**Kick-off: folding heavy-lift hexacopter**

Our customer flies supplies and sensors to mountain huts and work sites from vans. It needs an electric six-rotor drone that two people can unload and one can make ready. Plan for 100 a year.

**Load**
- 10 kg, as one parcel or up to three released separately in flight. Parcels hang by loops of 3 mm cord.
- Its other payloads clamp to a pair of 12 mm round rails at 155 mm centres, which we must offer.
- 250 mm free under the load carrier on the ground.
- A steerable camera at the nose.

**Flight**
- 34 minutes of hover at full load, drawing at most 4,400 W. The depots charge 44.4 V packs.
- At most 26 kg ready to fly, without payload.
- Each rotor's support bears 150 N of lift.
- Rotors balanced to ISO 21940 grade G6.3.
- Level landings at 0.5 m/s, fully loaded, on hard ground.

**Size and handling**
- Rotors turning, it stays within a 3 m square pad; height at most 800 mm.
- Folded, it passes a 1,000 mm opening between the van's wheel arches.
- Folding and battery changes need no tools.

**Environment**
- 0 to 40 °C, sun, dust and light rain.

**Cost**
- €15,000 to build, batteries included. At this volume, tooling must earn its place.

**Our means**
- We are a small aircraft workshop with machining, sheet metal, welding, printing and assembly. The usual suppliers cast, forge, extrude, mould, form plastics, wind springs, lay up composites, coat metal and build electronics. Carbon fibre may not be cut in our shop.

# The design

**Design decisions**

**1. What the air and the ground ask**
- I size for 38 kg at take-off, 2 kg over the brief's sum, so each rotor hovers at 62 N.
- The arms are sized for 150 N at the motor.
- I estimate a 0.5 m/s landing at 485 N a leg, 5.2 times the weight. This is still to be tested.

**2. Rotors as large as the folded arm allows**
- 30 inch propellers on an 810 mm radius leave 48 mm between discs.
- In hover each takes 2.3 N m at 2,520 rpm, or 607 W. Six, at an assumed 88% efficiency, take 4.1 kW; electronics make it 4.2 kW.
- 24 inch propellers need about 30/24 of the rotor power, 5.2 kW, and miss the limit.
- 36 inch ones need arms 152 mm longer. Folded down from the same hinges, these would raise the aircraft past 800 mm.

**3. Arms that fold down, with the hinge under the tube**
- Folded sideways to a right angle, the motors would still be √(306² + 504²) = 590 mm from the centre, too wide for the van. Folded upwards, the arms pass 800 mm.
- Folded down, the aircraft fits a circle of about 850 mm.
- The hinge lies 27.5 mm under the tube's axis, so lift closes the joint. The 150 N × 504 mm = 76 N m press the sleeves together at the top and pull about 76 / 0.0475 = 1.6 kN on the 7 mm pin. The latch on top only holds the arm up on the ground.
- Disc springs squeeze two linings: 2,940 N × 2 × 0.33 × 5.48 mm = 10.6 N m. The arm's weight asks about 7.6, so it stays where it is put.

**4. Carbon tube outside, aluminium in the hub**
- Arm tube is 35 × 32 mm. At the outer clamp's face, 150 N × 645 mm / 1,268 mm³ = 76 MPa.
- Aluminium tube of that size adds 0.8 kg. The supplier cuts and drills the carbon.
- Two clamps 62 mm apart hold each arm; the outer one takes 150 × 712 / 62 = 1.7 kN. Their plates, 43 mm apart, are 2.5 mm 7075 with windows.
- Bought carbon plates, walls and webs would save about 0.5 kg, but the cost aim decides for laser-cut aluminium.

**5. Direct drive and blades that open by spinning**
- The outrunner is rated 2.6 N m and peaks at 5.5; the propeller needs 2.3 and 5.3. No reducer is needed. Two 6901 bearings carry the shaft.
- At 3,800 rpm a blade pulls 2,050 N. Its eye has (24 − 12) × 10 = 120 mm² beside the bush, which gives 17 MPa, and about 50 at the bore, where damp nylon bears 100. Bending and fatigue are still to be worked out.
- Blades are moulded in glass-filled nylon. The 1,200 a year justify one tool for each hand; laid-up blades would cost hand work every time.
- Each speed controller sits inboard of its motor, with its cover as heat sink.

**6. Leads through a moving joint**
- The leads pass 20.5 mm from the hinge, so folding draws out 20.5 × π/2 = 32 mm. A loose coil in the outer tube holds 70 mm.
- A braid guards them at the fold, round-lipped liners carry the bend, and rubber grips keep the pull off the plugs.

**7. Two packs below the hub**
- Two 44.4 V, 30 Ah packs hold 2.66 kWh. One, with 5.25 kg less to lift, would need about 3.4 kW and last 1.33 / 3.4 = 0.39 h, or 23 minutes.
- They slide into a folded 5052 bay under a fixed padded hoop. A strap, thumb screws and hand-pulled plugs need no tools.

**8. Legs as struts**
- Legs are 25 × 22 mm tube, leaning 15°, braced to the bay. Below the brace, 485 × sin 15° × 462 mm / 614 mm³ = 94 MPa.
- Foam sleeves give 6 mm before the tees touch. Sprung legs would land softer but add mass and joints.

**9. Parcels that do not load the servo**
- Each claw's finger is concentric with its shaft, so a hanging load resists only by friction: 98 N × (10.5 + 4) mm × 0.3 to 0.5 = 0.4 to 0.7 N m. The servo stalls at 1.25; it is rated 0.4, which it may exceed for the moment of a release.
- The pod hangs on the two payload rails. It is printed, as 100 a year do not repay a mould this large.
- With all 10 kg on one claw, a landing brings 98 N × 5.2 = 510 N. Carried by the print alone, this would put an estimated 29 MPa in a material that bears about 35: a factor of 1.2, too little for a load that may hang over people. So the claws' shafts turn in two 2.5 mm plates of 7075, which hang on the rails themselves. Each plate takes 255 N × 155 mm / 4 = 9.9 N m, or 59 MPa; the rails bend to about 95.
- The print stands 1 mm clear of the shafts, as they sink about 0.6 mm in such a landing and prints vary by 0.3.
- Claws and shafts are 7075 too. The finger takes about 190 MPa, which would leave 6061 a factor of only 1.4.

**Making**
- Hub plates, walls, webs, claw plates: laser cut. Tabs locate walls and webs; the claw plates' bores are reamed.
- Sleeves, clamps, motor mounts, leg fittings: milled. Bores pinched without glue are 0.1 mm over tube sanded to within 0.05 mm.
- Motor base and bell cap: turned, then milled.
- Bay and hoop: laser cut and bent, 1.5 mm inside radius.
- Canopy: vacuum-formed ASA with 3° draft, on one tool.
- Pod and controller trays: filament printed. Small nylon pieces: sintered.
- Bought: tubes, motor windings and magnets, bearings, packs, servos, camera, avionics, connectors.
- Carbon corrodes bare aluminium, so the tubes' rivets are stainless and their seats bonded or primed.

**Assembly and service**
1. Build and balance the motors.
2. Bond and rivet sleeves to empty tubes; fit tray, leads, mount, board, motor and cover.
3. Join the arm halves, draw up the hinge, fit the latch and set its catch.
4. Fit leg sockets, distribution board and lower clamps to the lower plate.
5. Add bay, posts, legs and braces, then walls and webs.
6. Lay in the arms, bolt their caps, plug them in, close with the upper plate.
7. Fit avionics, front panel, packs, door, camera, canopy, pod and propellers.

Blades are changed as a balanced pair. An arm that sinks has its hinge nut drawn up.

**Check against the brief**
- 10 kg, three releases: servo torque met by calculation, for short moves; strength to be tested. With all 10 kg on one claw, a landing puts an estimated 190 MPa in its finger, the weakest part on the way to the rails; 7075 bears about 500, a factor of 2.6.
- Cord: met, 3 mm in gaps of at least 4.5 mm.
- Rails: met, 12 mm at 155 mm.
- Free height: met, 282 mm.
- Steerable camera: met, pan and tilt.
- Power: to be tested. The sum gives 4.2 kW, only 5% under the limit, on an assumed efficiency. In the thin air at 2,000 m it becomes 4.2 × √(1.225 / 1.01) = 4.6 kW, a miss; 36 kg at take-off would bring 4.3. The customer must say how high the huts lie. Supply: met, 44.4 V.
- 34 minutes: to be tested. It uses 2.4 of 2.66 kWh, a thin reserve of about 10%. Packs near 0 °C can lose that much, so they must start warm.
- 26 kg: missed. The pieces add up to an estimated 28.1 kg; aluminium plates are part of that price. To reach 26 kg the hub must change to carbon, which saves 0.5 kg, and the packs to 28 Ah, which saves 10.5 × 2/30 = 0.7 kg: at 36 kg take-off, 34 minutes use 4.2 × (36/38)^1.5 × 34/60 = 2.2 of their 2.49 kWh. The other 0.9 kg has to come out of the bay, the pod and the milled fittings, by volume about 5 kg, whose strength must then be checked again. Carbon and lighter fittings raise the cost, so I first ask the customer whether 28.1 kg is acceptable. The model that follows has none of these savings.
- 150 N lift: met in the tube, 76 MPa of the 300 or so that such carbon bears; the whole arm is to be tested.
- G6.3: to be tested. The limit is 6.3 / 398 × 510 g = 8.1 g mm for a rotor of about 510 g; bell and propeller are allowed 3 + 4. The hub's 0.02 mm of play round the shaft's head adds up to 0.02 × 240 = 4.8, past the limit, so that fit must be closed or each rotor trimmed with its propeller on.
- Landing at 0.5 m/s: to be tested. It brings ½ × 38 × 0.5² = 4.8 J; foam and skids take an estimated 10. At 1 m/s the bay's tabs can bend.
- 3 m pad: met, 2,382 mm. Height: met, 690 mm.
- 1,000 mm opening: met, about 850 mm with the arms fully down. Their lenses then clear a flat floor by only 4 mm, so on rough ground the arms stay at 75°. There they span about 1,100 mm, and must be pushed right down once the aircraft is lifted. The skids' foam gives 6 mm, so jolts in the van can strike the lenses.
- Two to unload: open. Each carries 14 kg, but on rough ground neither has a hand free for the arms. A board with raised skid rests, not in the model yet, must cure this and the jolts. One to make ready: met, an arm takes (7.6 + 10.6) / 0.504 = 36 N at the motor, one hand's work.
- No tools: met, with a hand lever on each arm and thumb screws on the bay. Wear of 0.05 mm on each lining leaves about 6.4 N m, and the arm then sinks until its nut is reset with a spanner; how many folds that takes is to be tested.
- Weather: to be tested.
- €15,000: not costed. Laser-cut hub plates, stock tube and the printed pod serve it. Quotes and shop hours must be added up before release.

design.py (build123d, millimetres) builds the pieces and their assembly, and ends with product, the parts list, where each made piece names the folder of its shop programs. Its other words: bodies: what moves as one, the first standing still; joins: how the copies of a body hold; joints: a tree, each at 0 in the pose drawn; stops: copies that meet at the end of a range; springs: their two ends; cables: drawn only; order: each copy with the way it comes from, and how far; show: about six seconds of the product at work; carries: the load of its use; yearly: how many are made in a year; spec: the ratings, loads, sizes and flows of such a product; drives: what moves each axis; tools: tool points with their payload; balances: it walks, flies, swims or balances. Part 1 of 4:

FILE: design.py
"""Folding heavy-lift hexacopter for a 10 kg payload."""

import math

from build123d import *


def sin(degrees):
    return math.sin(math.radians(degrees))


def cos(degrees):
    return math.cos(math.radians(degrees))


def tan(degrees):
    return math.tan(math.radians(degrees))


def polar(radius, degrees):
    return radius * cos(degrees), radius * sin(degrees)


def corners(x, y):
    return [(x, y), (-x, y), (-x, -y), (x, -y)]


UP, DOWN, EAST, WEST, BACK, FRONT = (0, 0, 1), (0, 0, -1), (1, 0, 0), (-1, 0, 0), (0, 1, 0), (0, -1, 0)
PITCH = {2.5: 0.45, 3: 0.5, 4: 0.7, 5: 0.8, 6: 1}  # ISO metric coarse
CLEAR = {2.5: 2.9, 3: 3.4, 4: 4.5, 5: 5.5}  # ISO 273 medium
LEAD_IN, SLIT, RIVET_HOLE, INSERT_HOLE, CLINCH_HOLE, PEG_HOLE = 0.5, 1.2, 3.3, 4, 4.2, 3.1
EDGE_BREAK = 0.3  # on the cut edges of the hub plates and of the bay's sheets

# Axes
ARM_ANGLES = (0, 60, 120, 180, 240, 300)
PROP_ANGLES = (111, -29, 15, 86, -38, 40)
ARM_Z, FOLD_R, MOTOR_R = 600, 306, 810
FOLD_RANGE, LATCH_RANGE, RELEASE_RANGE = 90, 6, 55

TUBE_D, TUBE_WALL, TUBE_ROOT, SOCKET_D = 35, 1.5, 88, 35.3  # a socket takes wrapped tube 0.15 over size, and its glue
PLATE_T, HUB_GAP = 2.5, 43
HUB_UNDER, HUB_FLOOR = ARM_Z - HUB_GAP / 2 - PLATE_T, ARM_Z - HUB_GAP / 2
HUB_CEILING, DECK_Z = ARM_Z + HUB_GAP / 2, ARM_Z + HUB_GAP / 2 + PLATE_T
LOWER_PLAN = [(171, 31), (153, 38), (153, 135), (112, 142), (60, 178)]  # one quarter
UPPER_PLAN = [(170, 30), (122, 33), (117, 82), (143, 97), (143, 112), (112, 134), (58, 163)]  # one quarter
CLAMP_STATIONS, CLAMP_T, CLAMP_W, CLAMP_BOLT_Y, CLAMP_GAP = (98, 160), 10, 56, 22.5, 1
CLAMP_BOLT_SEAT, CLAMP_BOLT_THREAD, PLATE_SCREW_Y, PLATE_SCREW_THREAD = (7.5, 4.5), 9, 15, 6.6
TAB_RELIEF, TAB_LEAD, TAB_PLAY = 0.6, 0.9, 0.4  # webs and walls end short of the upper plate, which lies on the clamps' caps
GAP_ANGLES = tuple(a + 30 for a in ARM_ANGLES)
POST_R, POST_D, POST_THREAD = 122, 8, 9
WALL_R, WALL_W, WALL_TAB, WALL_TAB_Y, WALL_WINDOW = 112, 64, 12, 18, (51, 31)
WEB_R, WEB_Y, WEB_W, WEB_TAB, WEB_HOLE = sum(CLAMP_STATIONS) / 2, 20, 50, 24, 26  # the shear webs beside each arm
DECK_WINDOW_R, DECK_WINDOW, DECK_WAY_R, DECK_HOLE_Y = 63, (40, 22), 52, 143  # a window over each arm's plugs
ARM_WINDOW, FLOOR_WINDOW, FLOOR_BRIDGE, WINDOW_CORNER = (40, 26), 172, 16, 8  # between each arm's clamps, and a hexagon, across flats, over the battery bay
COLLAR_D, COLLAR_BORE, COLLAR_L, COLLAR_R = 41, 34, 30, (174, 200, 200)

# Canopy
CANOPY_Z, CANOPY_WALL, CANOPY_DRAFT, CANOPY_EDGE, CANOPY_CORNER = 584, 2, 3, 7, 12
CANOPY_WAIST = 154
CANOPY_PLAN = [(184, 44), (CANOPY_WAIST, 52), (CANOPY_WAIST, 154), (68, 208), (48, 182)]  # one quarter
CROWN_HEIGHT, CROWN_Y, CROWN_RADIUS, SHOULDER_X, SHOULDER_SLOPE, SHOULDER_BLEND = 71, -25, 850, 116, 19, 25
FOREHEAD_Y, FOREHEAD_HEIGHT, FOREHEAD_SLOPE, CREASE_BLEND = -158, 61, 22, 12
SCOOP_X, SCOOP_Y, SCOOP_HEIGHT, SCOOP_WALL, SCOOP_RAMP = 152, 50, 47, 38, 9
RIDGE_FRONT, RIDGE_REAR = (33, 63, -132), (49, 93, 25)  # inner x, outer x, y
RIDGE_HEIGHT, RIDGE_Y, RIDGE_RADIUS, RIDGE_FLANK, RIDGE_NOSE, RIDGE_EDGE, RIDGE_FOOT = 79, -55, 700, 48, 28, 7, 48
ARROW_TIP, ARROW_WING, ARROW_HEIGHT, ARROW_FLANK, ARROW_TAIL = -8, (24, 22), 78, 32, 12
BROW_Y, BROW_R, BROW_SLOPE = -65, 130, 25
NOTCH_D, CANOPY_HOLE = 41.6, 4  # the holes take M3 screws and the forming's error
BLOCK_X, BLOCK_Y, BLOCK_W, BLOCK_H, BLOCK_SCREW, BLOCK_PEG, CANOPY_SCREW_Z = 135, 123, 16, 22, 5, 12.5, 10

# Arm fold
SLEEVE_D, SLEEVE_L, SLEEVE_WEB, SLEEVE_WAY = 40, 60, 6, 31  # web and cable way
PAD_TOP, PAD_BOTTOM, RIVET_X, RIVET_TILT = 9, 12, (20, 36), 18
LINER_BORE, LINER_FLANGE, LINER_PLAY = 26, 1.5, 0.3
HINGE_Z, KNUCKLE_R, KNUCKLE_W, KNUCKLE_RUN, EARS_W, HINGE_D, BUSH_D = -27.5, 7, 12, 19, 23, 7, 9
TOE = (6, 9)  # the stop's face, from and to so far under the pin
# A friction hinge: of the disc springs' 3190 N, at most 250 close the fork's play; the rest on two linings at 0.33 gives 10.6 N m
LINING_T, DISC_D, DISC_BORE, DISC_STACK, DISC_SEAT_T, NUT_WASHER_T = 1, 14, 7.2, 6.55, 0.8, 1.6
FORK_SHIM, FORK_PLAY, FORK_LEAD = 0.2, 0.04, 1  # each shim is picked in steps of 0.05 to suit its lining, so that the play stays under 0.05
FORK_GAP = KNUCKLE_W + 2 * (LINING_T + FORK_SHIM) + FORK_PLAY
LUG_W, PINCH_Z, PINCH_X, PINCH_FOOT, SLIT_X, SLIT_SAW = 12, -23, 53, -26.5, 44, 40
LATCH_Z, CATCH_X, CATCH_D, CATCH_L, CATCH_LUG_END, PIVOT_X, PIVOT_D = 23.8, -4, 4, 22, -12, 62, 3
CATCH_HOLE, CATCH_THROW, CATCH_SLOT = 5, 0.4, (1, 1)  # the catch is an eccentric, which takes up 0.4 of error each way
CATCH_AXIS_Z, CATCH_JOURNAL = LATCH_Z - CATCH_THROW, (CATCH_HOLE - 0.03, LUG_W - 0.6)
PIVOT_PLAY, PIVOT_HEAD, PIVOT_CLIP = 0.04, (5.5, 1), (2.3, 6, 0.6)  # DIN 6799 2.3
LEVER_SLOT, SPRING_HOLE = LUG_W + 0.4, 6
HOOK_SWING, HOOK_UNDERCUT, HOOK_TIP, HOOK_LAND, HOOK_RAMP = 0.25, 4, 2.5, 0.8, 35  # the tip swings so far clear of the catch, and a load draws the undercut in
LEVER_W, LEVER_NOSE, LEVER_TAIL, LEVER_WEB, LEVER_TOP, LEVER_FOOT = 19, -14, 84, 28.5, 32.5, 20.5
PIVOT_LUG_END, SPRING_X, SPRING_SEAT, SPRING_D, SPRING_WIRE, SPRING_FREE = 75, 70.5, 21.5, 5.4, 0.8, 8.7
PIVOT_LUG_TOP = LATCH_Z + (LEVER_WEB - LATCH_Z - (PIVOT_LUG_END - PIVOT_X) * sin(LATCH_RANGE)) / cos(LATCH_RANGE)

# Pod, from the motor's axis
MOUNT_IN, MOUNT_PAD_END, MOUNT_OUT, TUBE_END, LAMP_X, LAMP_WAY = -37, 33, 51, 35, 38, 26  # the tube's end and the lamp's room
SEAT_Z, SEAT_L, SEAT_W, WING_T, MOTOR_BOLTS, PILOT_D, PILOT_H = 22, 48, 60, 4, (14, 25), 28, 1.4
KEEL_W, KEEL_Z, KEEL_FOOT, KEEL_BOLTS, KEEL_BOLT_Z, KEEL_SLIT_X, KEEL_SAW = 22, -32, (-27, 25), (-17, 13), -26, 8, 50
MOUNT_RIVETS, PILOT_PLAY = (-17, 17), (0.05, 0.2)
PINCH_PLAY = 0.1  # of a pinched bore without glue, on tube that is sanded to within 0.05
MOUNT_BORE = TUBE_D + PINCH_PLAY
SLEEVE_ARBOR, KEEL_ARBOR = (1.5 - (TUBE_D + saw) / 2 for saw in (SLIT_SAW, KEEL_SAW))
LENS_D, LENS_THREAD, LENS_PITCH, LENS_THREAD_L, LENS_ROOM, LAMP_D, BOARD_T = 38, 32, 1, 9, 25, 30.6, 1.6
GASKET_FREE, GASKET_T = 2, 1.6  # as cut and as squeezed

# Motor, from its seat
MOTOR_D, BASE_FLOOR, BASE_RIM, RIM_T, TOWER_D, TOWER_FOOT_D = 85, 6, 13, 1.5, 32, 36
SHAFT_D, BEARING_D, BEARING_W, BEARING_Z, BEARING_STOP_D = 12, 24, 6, (5, 31), 21  # bearing 6901
STATOR_D, STATOR_Z, STATOR_H, SLOTS, POLES, MAGNET_T = 76, 17, 20, 36, 40, 2.5
RING_Z, CAP_Z, CAP_RIM, CAP_TOP, CAP_FLAT_D, CAP_CEILING, CAP_HUB_D, CAP_HUB_Z = 14, 41, 43.5, 47, 38, 42, 34, 38.5  # inside of the cap
RING_BORE, WAVE_T, SHIM_T, SHIM_D, SHAFT_HEAD_D, SHAFT_HEAD_H, SHAFT_END = MOTOR_D - 2 * RIM_T, 0.5, 1, 15.5, 16, 2, 1
AIR_R, AIR_D, BASE_AIR, CAP_AIR = 29, 11, (0, 30, 90, 150, 210, 270, 330), tuple(range(0, 360, 45))  # cooling holes
PHASE_Y, PHASE_NOTCH, PHASE_NOTCH_X = (-9, 0, 9), 28, -35.5  # the three leads leave by a notch in the base
PUTTY = (2, 3, 12)  # thickness, height and angle of a usual dab of balancing putty

# Propeller 30 x 11 inch: each lifts 62 N in hover at 2520 rpm and 2.3 N m, and 140 N at 3800 rpm and 5.3 N m, which is 2.2 times the take-off weight
# At 3800 rpm a blade pulls 2050 N on its bush: 17 MPa in the eye's section and about 50 at the bore, where damp nylon bears 100
BLADE_X, BLADE_ROOT_D, BLADE_ROOT_T, BLADE_PIN_D, BLADE_BUSH_D, FRICTION_T, FRICTION_D, WAVE_GAP = 26, 24, 10, 6, 12, 1, 20, 0.7  # pin, bush and washers
HUB_W, HUB_T, HUB_BOLT, HUB_PLATE_T, PIN_HEAD_D, PIN_HEAD_H = 26, 4, 8, 2.5, 10, 1.2
PIN_SOCKET, PIN_SOCKET_HOLE = (3.05, 2.5), (3, 3.3)  # for a 3 mm hexagon key
BLADE_MOMENT, BLADE_CLASS, PROP_UNBALANCE, BELL_UNBALANCE = 12900, 30, 4, 3  # g mm about the rotor's axis; the last two together are grade G6.3 at 3800 rpm
HUB_H, BLADE_Z = HUB_T + BLADE_ROOT_T + 2 * FRICTION_T + WAVE_GAP, HUB_T + FRICTION_T + BLADE_ROOT_T / 2
CAMBER, GATE = 0.05, (3, 4)  # as a share of the chord; the land for a gate that stays open while the root is packed
SHANK, SHANK_T, ROOT_RAMP, PIN_SEAT, HUB_PILOT = 11, 6.5, (3, 6.5), (PIN_HEAD_D + 0.5, PIN_HEAD_H + 0.1), (SHAFT_HEAD_D, SHAFT_HEAD_H + 0.3, 0.3)
BLADE_ROWS = [  # x from the pin; trailing edge y, z; leading edge y, z; thickness; how far the section is an aerofoil
    (4, -SHANK, 0, SHANK, 0, SHANK_T, 0), (14, -SHANK, 0, SHANK, 0, SHANK_T, 0), (24, -13, -0.5, 11.5, 0.3, 6.3, 0.1), (38, -21, -5, 14, 2.5, 6, 0.5),
    (58, -34, -13, 18, 5.5, 5.6, 0.9), (88, -43, -15.5, 21, 6.5, 5.2, 1), (130, -43, -11.5, 21, 6, 4.7, 1), (180, -39, -7.5, 19, 5.5, 4, 1),
    (235, -34, -4, 17, 5, 3.3, 1), (285, -28, -1.5, 13, 4.8, 2.7, 1), (322, -22, 0.2, 9, 4.4, 2.3, 1), (344, -17, 1.5, 4, 4.1, 2, 1), (355, -12.5, 2.5, -4, 3.5, 1.6, 1)]
BLADE_RANGE = math.degrees(math.atan2(HUB_W / 2, HUB_W / 2 - BLADE_X) - math.asin(SHANK / math.hypot(HUB_W / 2, BLADE_X - HUB_W / 2)))

# Speed controller, from the motor's axis
ESC_IN, ESC_OUT, ESC_W, ESC_SKIRT, ESC_Z, ESC_TOP, ESC_EDGE, ESC_NOSE = -160, -44, 42, 10, 25, 44, 1.5, (-66, 35)
BAND_W = 11
BAND_X = ESC_IN + BAND_W / 2
TRAY_PEG, TRAY_PEG_HEAD = (3, 4), (5.2, 1.8)  # clocks the tray from the side and ends flush with the tube's bore, so that no lead can chafe on it
ESC_BOARD_X, ESC_BOARD, ESC_SCREWS_X, ESC_SCREW_Y, ESC_SCREW_SEAT = -103, (106, 36), (-140, -70), 14, (6, 1.8)
ESC_SCREWS = [(x, s * ESC_SCREW_Y) for x in ESC_SCREWS_X for s in (1, -1)]
ESC_BOARD_TOP, ESC_SEAM = ESC_Z + BOARD_T, 0.3  # the cover seats on the board, and sealant fills its seam with the tray
FET, FET_H, GAP_PAD_FREE, GAP_PAD_T = "BSC023N08NS5SC", 0.7, 1.5, 1.1  # a top-cooled transistor and its height, and the pad as cut and as squeezed by 27%
SINK_X, SINK_Z, ESC_ROOM_Z = (-102, -78), ESC_BOARD_TOP + FET_H + GAP_PAD_T, 41.5
PLUG_SOCKET_L, PLUG_NOSE, PLUG_GRIP, SUPPLY_PLUG, SUPPLY_PIN_HOLE = 16, 8, 8, (15.7, 8.1), 4.5  # XT60 under the board
TERMINAL_D, TERMINAL_H, TERMINAL_HOLE, TONGUE_W, TONGUE_T, BARREL_D, BARREL_X = 7, 5, 4.4, 7.2, 0.8, 5.2, (4.5, 10.5)  # M3 terminals on the board, and the motor's ring lugs
TERMINAL_TOP, TERMINAL_ROOM_X, TERMINAL_ROOM_Z = ESC_BOARD_TOP + TERMINAL_H, (-65.5, -48.5), 36.5
PHASE_Z, ESC_MOUTH_Z, SEAL_X, SEAL_T, SEAL_SQUEEZE = TERMINAL_TOP - 1.7, 33.2, -47.5, 3, 1  # the leads leave the cover through a rubber seal
POWER_X, POWER_HOLE, SIGNAL_X, SIGNAL_PITCH, SIGNAL_HOLE, SIGNAL_WINDOW, PHASE_X, LAMP_LEAD_Z = -128, 19, -147, 3.5, 12, (14.5, 9.5), -59, -8
PORT_X, PORT, PORT_WINDOW, PORT_GRIP, PORT_BEAD = -139, (36, 21, 4), (22, 12), 0.15, 0.5

# Landing gear
LEG_D, LEG_LEAN, LEG_Y, LEG_FOOT, LEG_L = 25, 15, 70, 13, 555
LEG_BORE = LEG_D + PINCH_PLAY
SKID_X, SKID_D, SKID_L, SKID_BORE, FOAM_D, FOAM_BORE, FOAM_L, FOAM_END = 283, 20, 550, 20.3, 36, 19.3, 130, 5
SKID_Z, SKID_WALL = FOAM_D / 2, 2
LEG_TOP = (HUB_UNDER - SKID_Z) / cos(LEG_LEAN)
LEG_TOP_X = SKID_X - LEG_TOP * sin(LEG_LEAN)
CUFF_D, EAR_W, EAR_X, EAR_BOLT_X, CUFF_BLEND, CUFF_SLIT_X = 31, 13, 25, 20.5, 3.5, 11
TEE_H, TEE_EAR_Z, TEE_SLIT_Z = 48, 30, 26
TEE_CRADLE_D, TEE_FLARE_Z, TEE_PEG_Z, TEE_SPOT = 23.5, 6.5, 22, (6.5, 0.4)  # the cradle, and the screw whose tip clocks the leg
SOCKET_L, SOCKET_FLANGE, SOCKET_PLAN, SOCKET_BOLTS, SOCKET_SLIT_Z = 45, 11, (-16, EAR_X, 25), [(x, y) for x in (-6, 12) for y in (-19, 19)], -15  # the slit runs to the bore's floor
BRACE_Z, BRACE_T, BRACE_W, EAR_BOLT_Z = 472, 16, 14, 8
BRACE_FOOT_T, BRACE_FOOT_W, BRACE_BOLT_Y, LEG_WAY = 7, 53, 21, 7  # a driver passes the leg on both sides
BRACE_S = (BRACE_Z - SKID_Z) / cos(LEG_LEAN)

# Battery bay
BAY_W, BAY_Z, BAY_T, BAY_BEND, BAY_FLANGE, BAY_FLANGE_Z, PANEL_TOP = 230, 448, 1.5, 1.5, 14, (460, 564), 568
BAY_L, BAY_TAB, BAY_TAB_W = 300, 17, 30
BRACE_REACH = (SKID_X - BRACE_S * sin(LEG_LEAN) - BAY_W / 2) / cos(LEG_LEAN)
BRACE_BOLT_Z = BRACE_Z - BRACE_REACH * sin(LEG_LEAN)
BRACE_PLATE, BRACE_PLATE_Z = (200, 18, 3), 460.5  # takes the braces' screws and spreads their load along each side of the bay
BRACE_BOLTS = [s * LEG_Y + t * BRACE_BOLT_Y for s in (-1, 1) for t in (-1, 1)]
BAY_POSTS = corners(*polar(POST_R, 30))
PANEL_SCREWS = [(s * (BAY_W / 2 - 8.5), z) for s in (1, -1) for z in (467, 557)]
VENT_W, VENTS = 4, [(70, 476, 557), (83, 491, 550), (96, 504, 544)]  # x, from z, to z
FRONT_HOLES = [(x, z) for x in (-50, 50) for z in (500, 545)]
BATTERY, BATTERY_X, MAT_T, STRAP_Y, STRAP_W, STRAP_T, STOP = (98, 260, 92), 49.5, 3, 111, 20, 1.5, (120, 36)
HANDLE, HANDLE_Z, HANDLE_RECESS = (70, 17, 12), 68, (58, 9, 60)  # on the end of each pack, with room for fingers behind it
HOOP_Y, HOOP_W, HOOP_PLAY, HOOP_LIP, HOOP_FOOT, HOOP_PAD, HOOP_SQUEEZE = -115, 20, 0.8, (174, 11), 12.5, (190, 16), 1
BATTERY_Z, STOP_T = BAY_Z + BAY_T + MAT_T, (BAY_L - BATTERY[1]) // 2
HOOP_IN = BATTERY_X + BATTERY[0] / 2 + HOOP_PLAY
HOOP_RIVETS = [(x, HOOP_Y + y) for x, y in corners(HOOP_IN + 8, 5)]
HOOP_ROOF = BATTERY_Z + BATTERY[2] - HOOP_SQUEEZE + MAT_T
INLET_X, INLET_Y, INLET, INLET_SCREW, INLET_POLE, INLET_PLUG_L = 30, 164, (35, 16), (10, -13), 8.5, 28  # QS8 size, with 8 mm contacts
INLET_LEAD_Z, BATTERY_LEAD_Z = 590, 504
ROD_D, ROD_X, ROD_Z, ROD_GROOVE, HANGER_Y, HANGER_W, HANGER_T = 12, 77.5, 437, 9, 88, 26, 10
HANGER_BORE, HANGER_FOOT, HANGER_BEAM, HANGER_BOLTS, HANGER_THREAD = ROD_D + 0.1, -9.5, (220, 11), (-105, -35, 35, 105), 7.5
HANGER_SCREWS = [(x, s * HANGER_Y) for s in (1, -1) for x in HANGER_BOLTS]

# Drop pod
POD_W, POD_CORNER, POD_Z, POD_SEAM, POD_TOP, POD_WALL = 208, 18, 282, 364, 426, 2.5
POD_L, POD_DECK, POD_SCREWS, POD_LUG_T, POD_LEAD = 200, 3, (92, 88), 14, (-68, 417)
POD_SCREW_HOLE, POD_WASHER = 4, (7, 3.2, 0.5)  # the holes take M3 screws and the 0.75 by which two prints differ across the pod; ISO 7089 washers cover them
POD_GROOVE, POD_STUD_INSET, POD_HEAD_ROWS, POD_BODY_ROWS = 1, 6, (374, 394, 414), (298, 328, 358)
POD_BAYS, RELEASE_Z = (-67, 0, 67), 353
SERVO, SERVO_OFFSET, SERVO_EARS, SERVO_SPAN, SERVO_TAIL, SERVO_NOSE, SPLINE_D = (22.8, 12.2), -5.3, 27.8, 32.3, 15.9, 10.8, 4.8  # 23 x 12 micro servo
SPLINE_TEETH, SPLINE_ROOT_D = 21, 4.3  # its standard spline
SERVO_Y = -POD_L / 2 + 5.5
SERVO_CAP, SERVO_CAP_X, SERVO_CAP_GAP = (27, 22.5, 13), -6.5, 0.2
SERVO_EXIT, SERVO_LOOP_X, SERVO_LEAD_X, SERVO_LEAD_Z = (-13, -2), -25, -11, 7.6  # the lead leaves the tail's end, loops up beside the cap and goes in over the case
RELEASE_D, CLAW_BORE, CLAW_T, CLAW_HUB, CLAW_FINGER = 8, 8.05, 6, 7, (10.5, 14.5)
CLAW_THROAT, CLAW_TIP, LOOP_SLOT, LOOP_FUNNEL = 6, (-104, -126), 5, (18, 16, 28)  # the funnel's width, and from and to how far under the shaft
RELEASE_LUG_T, RELEASE_PLAY, POD_RIB = 15, 0.3, (3, 14)
CLAW_PLATE_Y, CLAW_PLATE_R, CLAW_PLATE_BEAM, RELEASE_WAY = 20.25, (6, 10), (367, 387), 10  # half widths at shafts and rods; the beam's z; the print's holes, which the shafts never touch
CLAW_SLOTS = [(s * (CLAW_PLATE_Y - PLATE_T / 2 - RELEASE_PLAY), s * (CLAW_PLATE_Y + PLATE_T / 2 + RELEASE_PLAY)) for s in (1, -1)]

# Electronics
PDB_D, PDB_POST, PDB_SCREWS = 128, 10, corners(*polar(56, 30))
PDB_Z = HUB_FLOOR + PDB_POST
OUTPUT_R, OUTPUT_Y, HEADER_AT = 47.5, 3.6, (56, 14)  # an XT60 socket and a signal header for each arm
BATTERY_PAD_X, BATTERY_PAD_POLE, BATTERY_PAD_Y, LOOM_AT, MODULE_FEED, PAYLOAD_FEED = 13, 5, 19, (-22, 0), (22, -2), (-8, -22)
POLARITY = {"red": -1, "black": 1}  # along x, alike in both packs, plugs and sockets: minus lies at the key's bevels
POWER_WIRE, BATTERY_WIRE, SIGNAL_WIRE, FEED_WIRE, LOOM_WIRE, COAX, SERVO_CORE = 4.2, 6.3, 2, 4, 3, 2, 1.1  # outside diameters
LEAD_Z, GRIP_R, GRIP_T, GRIP_D, GRIP_SLIT = -6, (120, 548), 5, 32.8, 0.5  # the leads in an arm, and the grips on both sides of their slack
BRAID_D, BRAID_X, BRAID_Z, CORD_D, CORD_Z = 10, (-45, 60), -7, 3, 6  # the sleeve over the leads at the fold, and the shock cord that draws it back
COIL_X, COIL_R, COIL_PITCH, COIL_TURNS = 90, 12.5, 51, 2  # their slack, from the fold
MODULE_R, MODULE_FLANGE, TAPE_T = 87, 3.5, 1
CONTROLLER, RELEASE_CONTROLLER, DAMPER_T, SOCKET_PITCH = (72, 48, 16), (56, 36, 14), 4, 11
MODULES = {"Radio": (90, 58, 48, 12), "Computer": (150, 58, 48, 18), "CAN hub": (210, 56, 40, 12), "Satellite receiver": (270, 48, 48, 14),
           "Power module": (330, 52, 36, 14), "Receiver": (30, 40, 28, 10)}  # angle, length, width, height
MODULE_SCREWS = corners(17, 19)[::2]
ANTENNA_AT, RECEIVER_ANTENNA_AT, FEED_AT, CAMERA_LEAD_AT = (132, 105), (128, -132), (-131, -105), (0, -162)
SMA_D, SMA_FLAT, SMA_NUT_T, SMA_MATE = 6.35, 2.7, 2.5, 8  # SMA bulkhead, 1/4-36
COMPASS, COMPASS_FLANGE, COMPASS_SCREWS, COMPASS_LEAD = (16, 24, 7), (36, 2), (-15, 15), (5, 4)  # in the right rear leg, 440 from the motor currents
CARRIER_D, CARRIER_L, CARRIER_FOOT, CARRIER_GUIDE, CARRIER_SPINE, COMPASS_S = 21.7, 140, 18, 5, (-6, -1), 115  # from the leg's foot
CAMERA_Y, CAMERA_DROP, CAMERA_SCREWS = -181, 53, [(13, 13), (-13, 13)]
PLUG, PLUG_AT, RELEASE_CONTROLLER_AT = (20, 6, 10), (-162, -88, 444), (-40, -42)  # the release controller's place

# Catalogue parts
EXTERNAL_CIRCLIP_T = 1  # ring thickness
EXTERNAL_CIRCLIP_LUG = 3.3  # height of the lugs, across the ring
EXTERNAL_CIRCLIP_B = 1.8  # ring's width opposite the gap
EXTERNAL_CIRCLIP_HOLE = 1.7  # plier holes
EXTERNAL_CIRCLIP_WIDE = 3.4  # width of a lug, along the ring
EXTERNAL_CIRCLIP_GROOVE = 11.5  # groove diameter
EXTERNAL_CIRCLIP_GAP = 3.3  # gap between the lugs, fitted
GROMMET_HOLE, GROMMET_BORE, GROMMET_D, GROMMET_FLANGE, GROMMET_LIP = 12, 8, 16, 2, 0.7
PANEL_PUSH_BUTTON_BARREL = 12  # barrel thread, major diameter
PANEL_PUSH_BUTTON_HEAD = 14  # head diameter
PANEL_PUSH_BUTTON_HEAD_H = 1.5  # head height
PANEL_PUSH_BUTTON_BUTTON = 9  # button diameter
PANEL_PUSH_BUTTON_RAISE = 0.3  # how far the button stands above the head
PANEL_PUSH_BUTTON_TRAVEL = 1.5  # button travel
PANEL_PUSH_BUTTON_THREAD_L = 12  # threaded length behind the panel's front
PANEL_PUSH_BUTTON_DEPTH = 18  # depth behind the panel's front, without the tabs
PANEL_PUSH_BUTTON_TABS = [[-2.5, 0], [2.5, 0]]  # tabs' places, x and y
PANEL_PUSH_BUTTON_TAB_L = 5  # tab length
PANEL_PUSH_BUTTON_NUT = 14  # nut across flats
PANEL_PUSH_BUTTON_PANEL = 2  # panel thickness for which the nut is drawn
PANEL_PUSH_BUTTON_RING = []  # diameter of the light ring, on lit sizes


def seat(at, way):
    """A place whose z points along way."""
    return Plane(origin=at, z_dir=way).location


def outline(*points):
    """A flat figure through points (x, y); a third number rounds that corner."""
    with BuildSketch() as figure:
        Polygon(*[p[:2] for p in points], align=None)
        for x, y, radius in (p for p in points if len(p) == 3):
            fillet(figure.vertices().sort_by_distance((x, y, 0))[0], radius)
    return figure.sketch


def quartered(quarter, radius):
    half = quarter + [(-x, y) for x, y in quarter[::-1]]
    return outline(*[(s * x, s * y, radius) for s in (1, -1) for x, y in half])


def turned(*profile, mode=Mode.ADD):
    """Revolves (radius, z) points about z."""
    revolve(Plane.XZ * outline(*profile), Axis.Z, mode=mode)


def rod(at, way, d, length, mode=Mode.ADD):
    with Locations(seat(at, way)):
        Cylinder(d / 2, length, align=(Align.CENTER, Align.CENTER, Align.MIN), mode=mode)


def hole(at, way, d, depth, lead_in=0):
    rod(at, way, d, depth, Mode.SUBTRACT)
    if lead_in:
        with Locations(seat(at, way)):
            Cone(d / 2 + lead_in, d / 2, lead_in, align=(Align.CENTER, Align.CENTER, Align.MIN), mode=Mode.SUBTRACT)


def tapped(at, way, d, depth):
    """A blind thread, drilled three pitches deeper."""
    hole(at, way, d, depth)
    hole(at, way, d - PITCH[d], depth + 3 * PITCH[d])


def block(xs, ys, zs, mode=Mode.ADD):
    with Locations(tuple(sum(span) / 2 for span in (xs, ys, zs))):
        Box(*[abs(b - a) for a, b in (xs, ys, zs)], mode=mode)


def across(figure, width, mode=Mode.ADD):
    """Extrudes a figure drawn in x and z evenly about y = 0."""
    extrude(Plane.XZ * figure, amount=width / 2, both=True, mode=mode)


def saw_cut(start, end, d):
    """The slit that a saw leaves in the plane y = 0 between two places of its arbor."""
    with BuildSketch() as path:
        SlotCenterPoint([(a + b) / 2 for a, b in zip(start, end)], end, d)
    across(path.sketch, SLIT, Mode.SUBTRACT)


def pinch_hole(x, z, d, width):
    """Clear through the near cheek and tapped in the far one."""
    hole((x, -width / 2, z), BACK, CLEAR[d], width / 2)
    hole((x, 0, z), BACK, d, width / 2)


def ring(outside, inside, height):
    with BuildPart() as part:
        rod((0, 0, 0), UP, outside, height)
        hole((0, 0, 0), UP, inside, height)
    return part.part


def round_holes(places, d):
    with Locations(*places):
        Circle(d / 2, mode=Mode.SUBTRACT)


# ---------------------------------------------------------------- hub


def on_arms(*places):
    return [tuple(Vector(x, y).rotate(Axis.Z, a))[:2] for a in ARM_ANGLES for x, y in places]


CLAMP_BOLTS = on_arms(*[(r, s * CLAMP_BOLT_Y) for r in CLAMP_STATIONS for s in (1, -1)])
PLATE_SCREWS = on_arms(*[(r, s * PLATE_SCREW_Y) for r in CLAMP_STATIONS for s in (1, -1)])
CLAMP_PINS = on_arms((CLAMP_STATIONS[0], 0))  # at the inner clamp, where the tube is hardly bent
POSTS = [polar(POST_R, a) for a in GAP_ANGLES]
SOCKET_SCREWS = [(s * (LEG_TOP_X + x), leg + y) for s in (1, -1) for leg in (-LEG_Y, LEG_Y) for x, y in SOCKET_BOLTS]
BLOCK_SCREWS = corners(BLOCK_X + BLOCK_SCREW, BLOCK_Y)
INLET_SCREWS = [(s * INLET_X + t * INLET_SCREW[0], INLET_Y + INLET_SCREW[1]) for s in (1, -1) for t in (1, -1)]
ANTENNAS = [(s * ANTENNA_AT[0], ANTENNA_AT[1]) for s in (1, -1)]
RECEIVER_ANTENNAS = [(s * RECEIVER_ANTENNA_AT[0], RECEIVER_ANTENNA_AT[1]) for s in (1, -1)]
DECK_HOLES = ANTENNAS + [(0, DECK_HOLE_Y), (0, -DECK_HOLE_Y)]
SCREWED_MODULES = ("Radio", "Computer")
DECK_SCREWS = [tuple(Vector(MODULE_R + x, y).rotate(Axis.Z, MODULES[name][0]))[:2] for name in SCREWED_MODULES for x, y in MODULE_SCREWS]


def hub_plan(quarter):
    """What both hub plates share: outline, bolt holes, slots for the side walls and webs, and a window between each arm's clamps."""
    with BuildSketch() as plan:
        add(quartered(quarter, 6))
        round_holes(PLATE_SCREWS + POSTS, CLEAR[4])
        with PolarLocations(WEB_R, 6):
            RectangleRounded(*ARM_WINDOW, WINDOW_CORNER, mode=Mode.SUBTRACT)
        with PolarLocations(WALL_R, 6, GAP_ANGLES[0]), Locations((0, WALL_TAB_Y), (0, -WALL_TAB_Y)):
            Rectangle(PLATE_T + TAB_PLAY, WALL_TAB + TAB_PLAY, mode=Mode.SUBTRACT)
        with PolarLocations(WEB_R, 6), Locations((0, WEB_Y), (0, -WEB_Y)):
            Rectangle(WEB_TAB + TAB_PLAY / 2, PLATE_T + TAB_PLAY, mode=Mode.SUBTRACT)
    return plan.sketch


def sma_section(grow=0):
    """The bulkhead thread with the flat that keeps it from turning."""
    with BuildSketch() as section:
        Circle(SMA_D / 2 + grow)
        with Locations((SMA_FLAT + grow, 0)):
            Rectangle(SMA_D, SMA_D, align=(Align.MIN, Align.CENTER), mode=Mode.SUBTRACT)
    return section.sketch


def floor_windows():
    """The open middle of the lower plate; two bridges cross it and carry the distribution board."""
    with BuildSketch() as windows:
        RegularPolygon(FLOOR_WINDOW / 2, 6, major_radius=False, rotation=GAP_ANGLES[0])
        with Locations(*[(x, 0) for x, _ in PDB_SCREWS[:2]]):
            Rectangle(FLOOR_BRIDGE, FLOOR_WINDOW, mode=Mode.SUBTRACT)
        fillet(windows.vertices(), WINDOW_CORNER)
    return windows.sketch


def make_lower_plate():
    with BuildPart() as plate:
        with BuildSketch():
            add(hub_plan(LOWER_PLAN))
            round_holes(CLAMP_PINS + PDB_SCREWS + BLOCK_SCREWS + INLET_SCREWS + [(x, CAMERA_Y + y) for x, y in CAMERA_SCREWS], CLEAR[3])
            round_holes(corners(BLOCK_X + BLOCK_PEG, BLOCK_Y), CLEAR[3])
            round_holes(SOCKET_SCREWS, CLEAR[4])
            with Locations(*ANTENNAS, *RECEIVER_ANTENNAS):
                add(sma_section(0.1), mode=Mode.SUBTRACT)
            round_holes([(LEG_TOP_X, LEG_Y)], LEG_WAY + 2)
            round_holes([FEED_AT], GROMMET_HOLE)
            round_holes([CAMERA_LEAD_AT], 8)
            round_holes([(0, INLET_Y)], PANEL_PUSH_BUTTON_BARREL + 0.2)
            add(floor_windows(), mode=Mode.SUBTRACT)
            with Locations((INLET_X, INLET_Y), (-INLET_X, INLET_Y)):
                RectangleRounded(INLET[0] + 0.4, INLET[1] + 0.4, 2, mode=Mode.SUBTRACT)
        extrude(amount=PLATE_T)
    return plate.part


def make_upper_plate():
    with BuildPart() as plate:
        with BuildSketch():
            add(hub_plan(UPPER_PLAN))
            round_holes(DECK_SCREWS, 2.5)
            round_holes(DECK_HOLES, GROMMET_HOLE)
            with PolarLocations(DECK_WINDOW_R, 6):
                RectangleRounded(*DECK_WINDOW, 5, mode=Mode.SUBTRACT)
        extrude(amount=PLATE_T)
    return plate.part


def tabbed(width, tab, places):
    """A panel that stands on the lower plate, with pointed tabs for both plates."""
    with BuildSketch() as panel:
        with Locations(*[(x, 0) for x in places]):
            Rectangle(tab, HUB_GAP + 2 * PLATE_T - 0.6)
        chamfer(panel.vertices(), TAB_LEAD)
        with Locations((0, -TAB_RELIEF / 2)):
            Rectangle(width, HUB_GAP - TAB_RELIEF)
    return panel.sketch


def make_side_wall():
    with BuildPart() as wall:
        with BuildSketch():
            add(tabbed(WALL_W, WALL_TAB, (WALL_TAB_Y, -WALL_TAB_Y)))
            RectangleRounded(*WALL_WINDOW, 6, mode=Mode.SUBTRACT)
        extrude(amount=PLATE_T / 2, both=True)
    return wall.part


def make_arm_web():
    """Tabbed into both plates beside an arm, it takes the shear between the two clamps."""
    with BuildPart() as web:
        with BuildSketch():
            add(tabbed(WEB_W, WEB_TAB, (0,)))
            round_holes([(0, 0)], WEB_HOLE)
        extrude(amount=PLATE_T / 2, both=True)
    return web.part


def make_hub_post():
    with BuildPart() as post:
        turned((0, 0), (POST_D / 2 - 0.3, 0), (POST_D / 2, 0.3), (POST_D / 2, HUB_GAP - 0.3), (POST_D / 2 - 0.3, HUB_GAP), (0, HUB_GAP))
        tapped((0, 0, 0), UP, 4, POST_THREAD)
        tapped((0, 0, HUB_GAP), DOWN, 4, POST_THREAD)
    return post.part


def saddle():
    """Half a clamp, under the tube, with two threads for its hub plate."""
    with BuildPart() as half:
        block((-CLAMP_T / 2, CLAMP_T / 2), (-CLAMP_W / 2, CLAMP_W / 2), (-HUB_GAP / 2, -CLAMP_GAP / 2))
        hole((-CLAMP_T / 2, 0, 0), EAST, TUBE_D, CLAMP_T)
        for s in (1, -1):
            tapped((0, s * PLATE_SCREW_Y, -HUB_GAP / 2), UP, 4, PLATE_SCREW_THREAD)
    return half.part


def make_root_clamp():
    with BuildPart() as clamp:
        add(saddle())
        for s in (1, -1):
            tapped((0, s * CLAMP_BOLT_Y, -CLAMP_GAP / 2), DOWN, 4, CLAMP_BOLT_THREAD)
        hole((0, 0, 0), DOWN, 3, HUB_GAP)  # for the screw whose tip locates the tube
    return clamp.part


def make_clamp_cap():
    """Turned over, it is drawn onto the tube by two bolts of its own, so that all their 5 kN squeeze the tube."""
    with BuildPart() as cap:
        add(saddle())
        for s in (1, -1):
            hole((0, s * CLAMP_BOLT_Y, -HUB_GAP / 2), UP, CLEAR[4], HUB_GAP)
            hole((0, s * CLAMP_BOLT_Y, -HUB_GAP / 2), UP, *CLAMP_BOLT_SEAT)
    return cap.part


def make_root_collar():
    return ring(COLLAR_D, COLLAR_BORE, COLLAR_L)


def crown(height, y, radius):
    """A roof arched fore and aft, highest at y."""
    eaves = height - radius + math.sqrt(radius**2 - 300**2)
    with BuildPart() as roof:
        with BuildSketch(Plane.YZ):
            with BuildLine():
                ThreePointArc((y - 300, eaves), (y, height), (y + 300, eaves))
                Polyline((y - 300, eaves), (y - 300, -60), (y + 300, -60), (y + 300, eaves))
            make_face()
        extrude(amount=200, both=True)
    return roof.part


def flank(a, b, z, slope, inset):
    """Cuts a slope that falls away to the right of the line from a to b at height z."""
    along = (Vector(*b) - Vector(*a)).normalized()
    normal = Vector(along.Y * sin(slope), -along.X * sin(slope), cos(slope))
    split(bisect_by=Plane(Vector(*a, z) - normal * inset, z_dir=normal), keep=Keep.BOTTOM)


def creases(builder):
    """The edges of a roof at which its faces meet at a blunt angle."""
    tops = [face for face in builder.faces() if face.normal_at().Z > 0.3]
    sides = {}
    for face in tops:
        for edge in face.edges():
            sides.setdefault(edge, []).append(face.normal_at(edge @ 0.5))
    return [edge for edge, normals in sides.items() if len(normals) == 2 and normals[0].get_angle(normals[1]) > 1]

def canopy_form(inset=0, below=0):
    """The canopy as a solid, smaller all round by inset and carried on below its rim."""
    (nose_in, nose_out, nose_y), (tail_in, tail_out, tail_y) = RIDGE_FRONT, RIDGE_REAR
    with BuildPart() as roof:
        add(crown(CROWN_HEIGHT - inset, CROWN_Y, CROWN_RADIUS - inset))
        for s in (1, -1):
            flank((s * SHOULDER_X, -s), (s * SHOULDER_X, s), CROWN_HEIGHT + 1, SHOULDER_SLOPE, inset)
        fillet(roof.edges().filter_by(GeomType.ELLIPSE), SHOULDER_BLEND - inset)
        flank((-1, FOREHEAD_Y), (1, FOREHEAD_Y), FOREHEAD_HEIGHT, FOREHEAD_SLOPE, inset)
        fillet(creases(roof), CREASE_BLEND - inset)
        with BuildPart(mode=Mode.PRIVATE) as scoop:  # the roof dips over each side arm
            floor = SCOOP_HEIGHT - inset
            block((90, 220), (-250, 120), (floor, CROWN_HEIGHT + 5))
            for at, (x, y), slope in (((SCOOP_X, 0), (1, 0), SCOOP_WALL), ((0, SCOOP_Y), (0, -1), SCOOP_WALL), ((0, -SCOOP_Y), (0, 1), SCOOP_RAMP)):
                normal = Vector(x * sin(slope), y * sin(slope), cos(slope))
                split(bisect_by=Plane(Vector(*at, SCOOP_HEIGHT) - normal * inset, z_dir=normal), keep=Keep.TOP)
            fillet([e for e in scoop.edges() if e.bounding_box().min.Z < floor + 1 and e.bounding_box().min.X < 200], 14 + inset)
        add([scoop.part, scoop.part.mirror(Plane.YZ)], mode=Mode.SUBTRACT)
        fillet(creases(roof), CREASE_BLEND - inset)
    with BuildPart() as ridge:
        add(crown(RIDGE_HEIGHT - inset, RIDGE_Y, RIDGE_RADIUS - inset))
        flank((nose_in, nose_y), (nose_out, nose_y), RIDGE_HEIGHT - 4, RIDGE_NOSE, inset)
        flank((nose_out, nose_y), (tail_out, tail_y), RIDGE_HEIGHT - 4, RIDGE_FLANK, inset)
        flank((tail_in, tail_y), (nose_in, nose_y), RIDGE_HEIGHT - 4, RIDGE_FLANK, inset)
        split(bisect_by=Plane.XY.offset(RIDGE_FOOT - inset), keep=Keep.TOP)
        fillet([e for e in ridge.edges() if e.bounding_box().max.Z > RIDGE_FOOT + 5], RIDGE_EDGE - inset)
        block((0, 120), (-170, 125), (RIDGE_FOOT - inset + 4, RIDGE_HEIGHT + 1), Mode.INTERSECT)
    with BuildPart() as arrow:
        wing_x, wing_y = ARROW_WING
        block((-50, 50), (-40, 100), (CROWN_HEIGHT - 12, ARROW_HEIGHT + 10))
        flank((0, ARROW_TIP), (wing_x, wing_y), CROWN_HEIGHT, ARROW_FLANK, inset)
        flank((-wing_x, wing_y), (0, ARROW_TIP), CROWN_HEIGHT, ARROW_FLANK, inset)
        flank((wing_x, wing_y), (-wing_x, wing_y), ARROW_HEIGHT, ARROW_TAIL, inset)
        for s in (1, -1):
            flank((s * wing_x, -s), (s * wing_x, s), CROWN_HEIGHT + 2, ARROW_FLANK, inset)
        fillet([e for e in arrow.edges() if e.bounding_box().max.Z > CROWN_HEIGHT], 6 - inset)
    with BuildPart() as form:
        with BuildSketch(Plane.XY.offset(-below)):
            add(quartered(CANOPY_PLAN, CANOPY_CORNER))
            if inset or below:
                offset(amount=below * tan(CANOPY_DRAFT) - inset)
        extrude(amount=RIDGE_HEIGHT + below, taper=CANOPY_DRAFT)
        add(roof.part, mode=Mode.INTERSECT)
        walls = [f for f in form.faces() if 0 < f.normal_at().Z < 0.1]
        fillet([e for f in walls for e in f.edges() if e.bounding_box().min.Z > 20], CANOPY_EDGE - inset)
        add([ridge.part, ridge.part.mirror(Plane.YZ), arrow.part])
        foot = BROW_R - inset / cos(BROW_SLOPE) + below * tan(BROW_SLOPE)
        with Locations((0, BROW_Y, -below)):
            Cone(foot, foot - (40 + below) * tan(BROW_SLOPE), 40 + below, align=(Align.CENTER, Align.CENTER, Align.MIN))
    return form.part


def canopy_screw(x, y, depth=0):
    """Where a canopy screw meets the skirt, so deep under its outside, and the way out."""
    out = Vector(math.copysign(cos(CANOPY_DRAFT), x), 0, sin(CANOPY_DRAFT))
    return Vector(math.copysign(CANOPY_WAIST - CANOPY_SCREW_Z * tan(CANOPY_DRAFT), x), y, CANOPY_SCREW_Z) - out * depth, out


def make_canopy():
    with BuildPart() as canopy:
        add(canopy_form())
        add(canopy_form(CANOPY_WALL, 3), mode=Mode.SUBTRACT)
        for a in ARM_ANGLES:
            with BuildSketch(Plane((*polar(150, a), ARM_Z - CANOPY_Z), x_dir=DOWN, z_dir=(*polar(1, a), 0))):
                with Locations((NOTCH_D / 2, 0)):
                    SlotCenterToCenter(NOTCH_D, NOTCH_D)
            extrude(amount=80, mode=Mode.SUBTRACT)
        for x, y in BLOCK_SCREWS:
            at, out = canopy_screw(x, y, -2)
            hole(at, -out, CANOPY_HOLE, 6)
    return canopy.part


def make_canopy_block():
    """Stands on the lower plate; x as in the aircraft, less BLOCK_X."""
    inner, out = canopy_screw(1, 0, CANOPY_WALL)
    face = inner + Vector(-BLOCK_X, 0, CANOPY_Z - HUB_FLOOR)
    with BuildPart() as part:
        across(outline((0, 0), (face.X + face.Z * tan(CANOPY_DRAFT), 0), (face.X - (BLOCK_H - face.Z) * tan(CANOPY_DRAFT), BLOCK_H, 2), (0, BLOCK_H, 2)), BLOCK_W)
        hole(face, -out, INSERT_HOLE, 7.5)
        hole((BLOCK_SCREW, 0, 0), UP, 2.3, 9)
        rod((BLOCK_PEG, 0, 0), DOWN, 3, 2)
    return part.part


# ---------------------------------------------------------------- arm and fold

TUBE_STOP = SLEEVE_WEB + LINER_FLANGE
INNER_TUBE_L = FOLD_R - TUBE_STOP - TUBE_ROOT
OUTER_TUBE_X = FOLD_R + TUBE_STOP
OUTER_TUBE_L = MOTOR_R + TUBE_END - OUTER_TUBE_X
RIVET_WAYS = [(0, y, z) for y, z in corners(*polar(1, RIVET_TILT))]
SLEEVE_RIVETS = [(x, way) for way in RIVET_WAYS for x in RIVET_X]
INNER_TUBE_HOLES = [(CLAMP_STATIONS[0] - TUBE_ROOT, DOWN, PEG_HOLE)] + [(FOLD_R - x - TUBE_ROOT, way, RIVET_HOLE) for x, way in SLEEVE_RIVETS]
OUTER_TUBE_HOLES = [(r - OUTER_TUBE_X, way, d) for r, way, d in [
    *[(FOLD_R + x, way, RIVET_HOLE) for x, way in SLEEVE_RIVETS], (MOTOR_R + SIGNAL_X, UP, SIGNAL_HOLE), (MOTOR_R + POWER_X, UP, POWER_HOLE),
    (MOTOR_R + BAND_X, FRONT, PEG_HOLE), *[(MOTOR_R + x, way, RIVET_HOLE) for x in MOUNT_RIVETS for way in (FRONT, BACK)]]]
SKID_HOLES = [(SKID_L / 2 + y, way, RIVET_HOLE) for y in (-LEG_Y, LEG_Y) for way in (FRONT, BACK)]
LEG_HOLES = [(TEE_PEG_Z - LEG_FOOT, FRONT, PEG_HOLE)]


def tube(d, length, holes=(), wall=TUBE_WALL):
    """Along x from 0; holes: (x, the side that is drilled, diameter)."""
    with BuildPart() as part:
        rod((0, 0, 0), EAST, d, length)
        hole((0, 0, 0), EAST, d - 2 * wall, length)
        for x, way, size in holes:
            hole((x, 0, 0), way, size, d)
    return part.part


def make_inner_tube():
    return tube(TUBE_D, INNER_TUBE_L, INNER_TUBE_HOLES)


def make_outer_tube():
    return tube(TUBE_D, OUTER_TUBE_L, OUTER_TUBE_HOLES)


def make_cable_grip():
    """The leads are laid in through its slits; squeezed into a tube, it holds them so that folding does not pull on their ends."""
    with BuildPart() as grip:
        with BuildSketch():
            Circle(GRIP_D / 2)
            round_holes([(s * OUTPUT_Y, LEAD_Z) for s in (1, -1)], POWER_WIRE)
            round_holes([(0, 0)], SIGNAL_WIRE + 0.2)
            round_holes([(0, CORD_Z)], CORD_D)
            with Locations(Location((0, 0), 90), *[Location((s * OUTPUT_Y, LEAD_Z), s * 45 - 90) for s in (1, -1)]):
                Rectangle(GRIP_D, GRIP_SLIT, align=(Align.MIN, Align.CENTER), mode=Mode.SUBTRACT)
        extrude(amount=GRIP_T)
    return grip.part


def make_fold_liner():
    """Lines a sleeve's cable way, and gives the leads a round lip to bend over; the tube's end traps its flange. z = 0 is the joint's face."""
    bore, r, flange = LINER_BORE / 2, (SLEEVE_WAY - LINER_PLAY) / 2, (TUBE_D - LINER_PLAY) / 2
    with BuildPart() as liner:
        turned((bore, LINER_PLAY, 2), (r, LINER_PLAY), (r, SLEEVE_WEB), (flange, SLEEVE_WEB), (flange, TUBE_STOP), (bore, TUBE_STOP, 2))
    return liner.part


def sleeve_section(top, bottom):
    """The sleeve's circle in y and z, run out on tangents to a flat pad of these half widths above and below."""
    r = SLEEVE_D / 2
    high, low = [2 * math.degrees(math.atan(half / r)) for half in (top, bottom)]
    with BuildSketch() as section:
        with BuildLine():
            Polyline((r * sin(low), -r * cos(low)), (bottom, -r), (-bottom, -r), (-r * sin(low), -r * cos(low)))
            if top:
                Polyline((r * sin(high), r * cos(high)), (top, r), (-top, r), (-r * sin(high), r * cos(high)))
                for s in (1, -1):
                    ThreePointArc((s * r * sin(high), r * cos(high)), (s * r, 0), (s * r * sin(low), -r * cos(low)))
            else:
                ThreePointArc((r * sin(low), -r * cos(low)), (0, r), (-r * sin(low), -r * cos(low)))
        make_face()
    return section.sketch


def sleeve(s):
    """What both halves of the fold share; the joint's face is x = 0 and the socket opens toward s."""
    r = SLEEVE_D / 2
    with BuildPart() as part:
        extrude(Plane.YZ * sleeve_section(PAD_TOP, PAD_BOTTOM), amount=s * SLEEVE_L)
        across(outline((s * SLEEVE_L, -r), (s * SLEEVE_L, PINCH_FOOT, 2), (s * (PINCH_X - 5), PINCH_FOOT, 3), (s * (PINCH_X - 16), -r)), LUG_W)
        hole((s * SLEEVE_L, 0, 0), (-s, 0, 0), SOCKET_D, SLEEVE_L - SLEEVE_WEB, LEAD_IN)
        hole((0, 0, 0), (s, 0, 0), SLEEVE_WAY, SLEEVE_WEB, LEAD_IN)
        for x, way in SLEEVE_RIVETS:
            hole((s * x, 0, 0), way, RIVET_HOLE, r)
        pinch_hole(s * PINCH_X, PINCH_Z, 3, LUG_W)
        saw_cut((s * (SLEEVE_L + 5), SLEEVE_ARBOR), (s * SLIT_X, SLEEVE_ARBOR), SLIT_SAW)
    return part.part


def make_inner_sleeve():
    r, foot, gap = SLEEVE_D / 2, HINGE_Z - KNUCKLE_R, FORK_GAP / 2
    with BuildPart() as part:
        add(sleeve(-1))
        with BuildSketch(Plane.XZ):
            add(outline((0, -r), (0, foot), (-4, foot, 6), (-KNUCKLE_RUN - 4, -r)))
            with Locations((0, HINGE_Z)):
                Circle(KNUCKLE_R)
        extrude(amount=EARS_W / 2, both=True)
        fork = [(gap + FORK_LEAD, foot), (gap, foot + FORK_LEAD), (gap, -r)]  # the bevels lead linings and shims in from below
        extrude(Plane.YZ.offset(-KNUCKLE_RUN - 5) * outline(*fork, *[(-y, z) for y, z in fork[::-1]]), amount=KNUCKLE_RUN + KNUCKLE_R + 6, dir=EAST, mode=Mode.SUBTRACT)
        hole((0, -EARS_W / 2, HINGE_Z), BACK, HINGE_D, EARS_W)
        across(outline((0, r - 1), (0, LEVER_WEB, 2), (CATCH_LUG_END, LEVER_WEB, 3), (CATCH_LUG_END, r, 1.6), (CATCH_LUG_END - 3, r), (CATCH_LUG_END - 3, r - 1)), LUG_W)
        hole((CATCH_X, -LUG_W / 2, CATCH_AXIS_Z), BACK, CATCH_HOLE, LUG_W)
        hole((CATCH_X, 0, CATCH_AXIS_Z), WEST, 3, CATCH_X - CATCH_LUG_END)  # for the set screw that locks the catch
    return part.part


def make_outer_sleeve():
    r, foot, toe = SLEEVE_D / 2, HINGE_Z - TOE[1], HINGE_Z + SLEEVE_D / 2
    back, rise = polar(KNUCKLE_R, math.degrees(math.atan2(-TOE[0], toe) - math.acos(KNUCKLE_R / math.hypot(toe, TOE[0]))))  # a tangent from the eye to the toe
    with BuildPart() as part:
        add(sleeve(1))
        with BuildSketch(Plane.XZ):  # the toe lands between the ears when the arm hangs straight down
            add(outline((0, -r), (0, HINGE_Z), (back, HINGE_Z + rise), (toe, HINGE_Z - TOE[0]), (toe, foot, 0.5), (3, foot, 6), (KNUCKLE_RUN + 3, -r)))
            with Locations((0, HINGE_Z)):
                Circle(KNUCKLE_R)
        extrude(amount=KNUCKLE_W / 2, both=True)
        hole((0, -KNUCKLE_W / 2, HINGE_Z), BACK, BUSH_D, KNUCKLE_W)
        across(outline((PIVOT_X - 19, r), (PIVOT_LUG_END, r, 2), (PIVOT_LUG_END, PIVOT_LUG_TOP), (PIVOT_X - 4, PIVOT_LUG_TOP, 4)), LUG_W)
        hole((PIVOT_X, -LUG_W / 2, LATCH_Z), BACK, PIVOT_D, LUG_W)
        hole((SPRING_X, 0, SPRING_SEAT), UP, SPRING_HOLE, 10)
    return part.part


def make_latch_lever():
    """A channel over both lugs: its hooks drop behind the catch pin, and their ramps ride over it as the arm is raised."""
    arch, throat = LATCH_Z + CATCH_D / 2, LEVER_WEB - 1
    low = LATCH_Z - HOOK_TIP
    tip = PIVOT_X - math.sqrt((PIVOT_X - CATCH_X + CATCH_D / 2 + HOOK_SWING) ** 2 - HOOK_TIP**2)
    root = tip - (throat - low) * tan(HOOK_UNDERCUT)
    ramp_top = low + (tip - HOOK_LAND - LEVER_NOSE) * tan(HOOK_RAMP)
    with BuildPart() as lever:
        across(outline((LEVER_NOSE, LEVER_TOP, 1.5), (LEVER_NOSE, ramp_top), (tip - HOOK_LAND, low), (tip, low), (root, throat, 1.8),
                       (CATCH_X + 6, throat, 3), (CATCH_X + 10, LEVER_FOOT + 1, 2), (13, LEVER_FOOT + 1, 3), (20, arch, 6), (PIVOT_X - 11, arch, 6), (PIVOT_X - 5, LEVER_FOOT, 3),
                       (PIVOT_X + 3, LEVER_FOOT, 3), (LEVER_TAIL, LEVER_WEB - 1, 1), (LEVER_TAIL, LEVER_TOP - 2, 1), (24, LEVER_TOP, 60)), LEVER_W)
        block((LEVER_NOSE - 1, LEVER_TAIL + 1), (-LEVER_SLOT / 2, LEVER_SLOT / 2), (LEVER_FOOT - 1, LEVER_WEB), Mode.SUBTRACT)
        hole((PIVOT_X, -LEVER_W / 2, LATCH_Z), BACK, PIVOT_D, LEVER_W)
    return lever.part


def make_catch_pin():
    """Its ends stand off its journal toward +x. With the sleeves' faces shut it is turned until a feeler of HOOK_SWING passes the hook's tip, and is locked."""
    (d, length), (wide, deep), end = CATCH_JOURNAL, CATCH_SLOT, CATCH_L / 2
    with BuildPart() as pin:
        rod((0, 0, -length / 2), UP, d, length)
        rod((CATCH_THROW, 0, -end), UP, CATCH_D, CATCH_L)
        block((-d, d), (-wide / 2, wide / 2), (end - deep, end), Mode.SUBTRACT)
    return pin.part


def make_latch_spring():
    return ring(SPRING_D, SPRING_D - 2 * SPRING_WIRE, LEVER_WEB - SPRING_SEAT)


FOLD_PIN_D, FOLD_PIN_SEAT = HINGE_D - 0.03, EARS_W / 2 + DISC_SEAT_T + DISC_STACK
FOLD_PIN_L = FOLD_PIN_SEAT + EARS_W / 2 - 0.6  # the shank ends inside the far ear, so that the nut can draw the springs up
FOLD_PIN_HEAD, FOLD_PIN_RELIEF, FOLD_PIN_THREAD = (10, 3), (4.6, 1.6), (6, 10.5)  # across flats and height; diameters and lengths


def make_fold_pin():
    r, neck, thread_r = FOLD_PIN_D / 2, FOLD_PIN_RELIEF[0] / 2, FOLD_PIN_THREAD[0] / 2
    run_out, tip = -FOLD_PIN_L - FOLD_PIN_RELIEF[1], -FOLD_PIN_L - FOLD_PIN_THREAD[1]
    with BuildPart() as pin:
        with BuildSketch():
            RegularPolygon(FOLD_PIN_HEAD[0] / 2, 6, major_radius=False)
        extrude(amount=FOLD_PIN_HEAD[1])
        turned((0, 0), (r, 0), (r, LEAD_IN - FOLD_PIN_L), (r - LEAD_IN, -FOLD_PIN_L), (neck, -FOLD_PIN_L), (neck, run_out), (thread_r, run_out), (thread_r, tip + LEAD_IN), (thread_r - LEAD_IN, tip), (0, tip))
    return pin.part


# ---------------------------------------------------------------- pod, motor and propeller


def make_pod_mount():
    r = SLEEVE_D / 2
    with BuildPart() as mount:
        extrude(Plane.YZ.offset(MOUNT_IN) * sleeve_section(0, PAD_BOTTOM), amount=MOUNT_PAD_END - MOUNT_IN)
        rod((MOUNT_PAD_END, 0, 0), EAST, SLEEVE_D, MOUNT_OUT - MOUNT_PAD_END)
        block((-SEAT_L / 2, SEAT_L / 2), (-r, r), (0, SEAT_Z))
        block((-SEAT_L / 2, SEAT_L / 2), (-SEAT_W / 2, SEAT_W / 2), (SEAT_Z - WING_T, SEAT_Z))
        across(outline((MOUNT_IN, -r), (KEEL_FOOT[0], KEEL_Z, 3), (KEEL_FOOT[1], KEEL_Z, 3), (MOUNT_PAD_END, -r)), KEEL_W)
        hole((MOUNT_IN, 0, 0), EAST, MOUNT_BORE, TUBE_END - MOUNT_IN, LEAD_IN)
        hole((TUBE_END, 0, 0), EAST, LAMP_WAY, LAMP_X - TUBE_END)
        hole((LAMP_X, 0, 0), EAST, LENS_THREAD - LENS_PITCH, MOUNT_OUT - LAMP_X)
        hole((MOUNT_OUT, 0, 0), WEST, LENS_THREAD, LENS_THREAD_L)  # M32 x 1
        hole((0, 0, SEAT_Z), DOWN, PILOT_D + PILOT_PLAY[0], PILOT_H + PILOT_PLAY[1])
        for x, y in corners(*MOTOR_BOLTS):
            hole((x, y, SEAT_Z), DOWN, CLEAR[4], WING_T)
        for x in MOUNT_RIVETS:
            hole((x, -r, 0), BACK, RIVET_HOLE, SLEEVE_D)
        for x in KEEL_BOLTS:
            pinch_hole(x, KEEL_BOLT_Z, 4, KEEL_W)
        saw_cut((MOUNT_IN - 5, KEEL_ARBOR), (KEEL_SLIT_X, KEEL_ARBOR), KEEL_SAW)
    return mount.part


LENS_FOOT = LAMP_X + BOARD_T - MOUNT_OUT
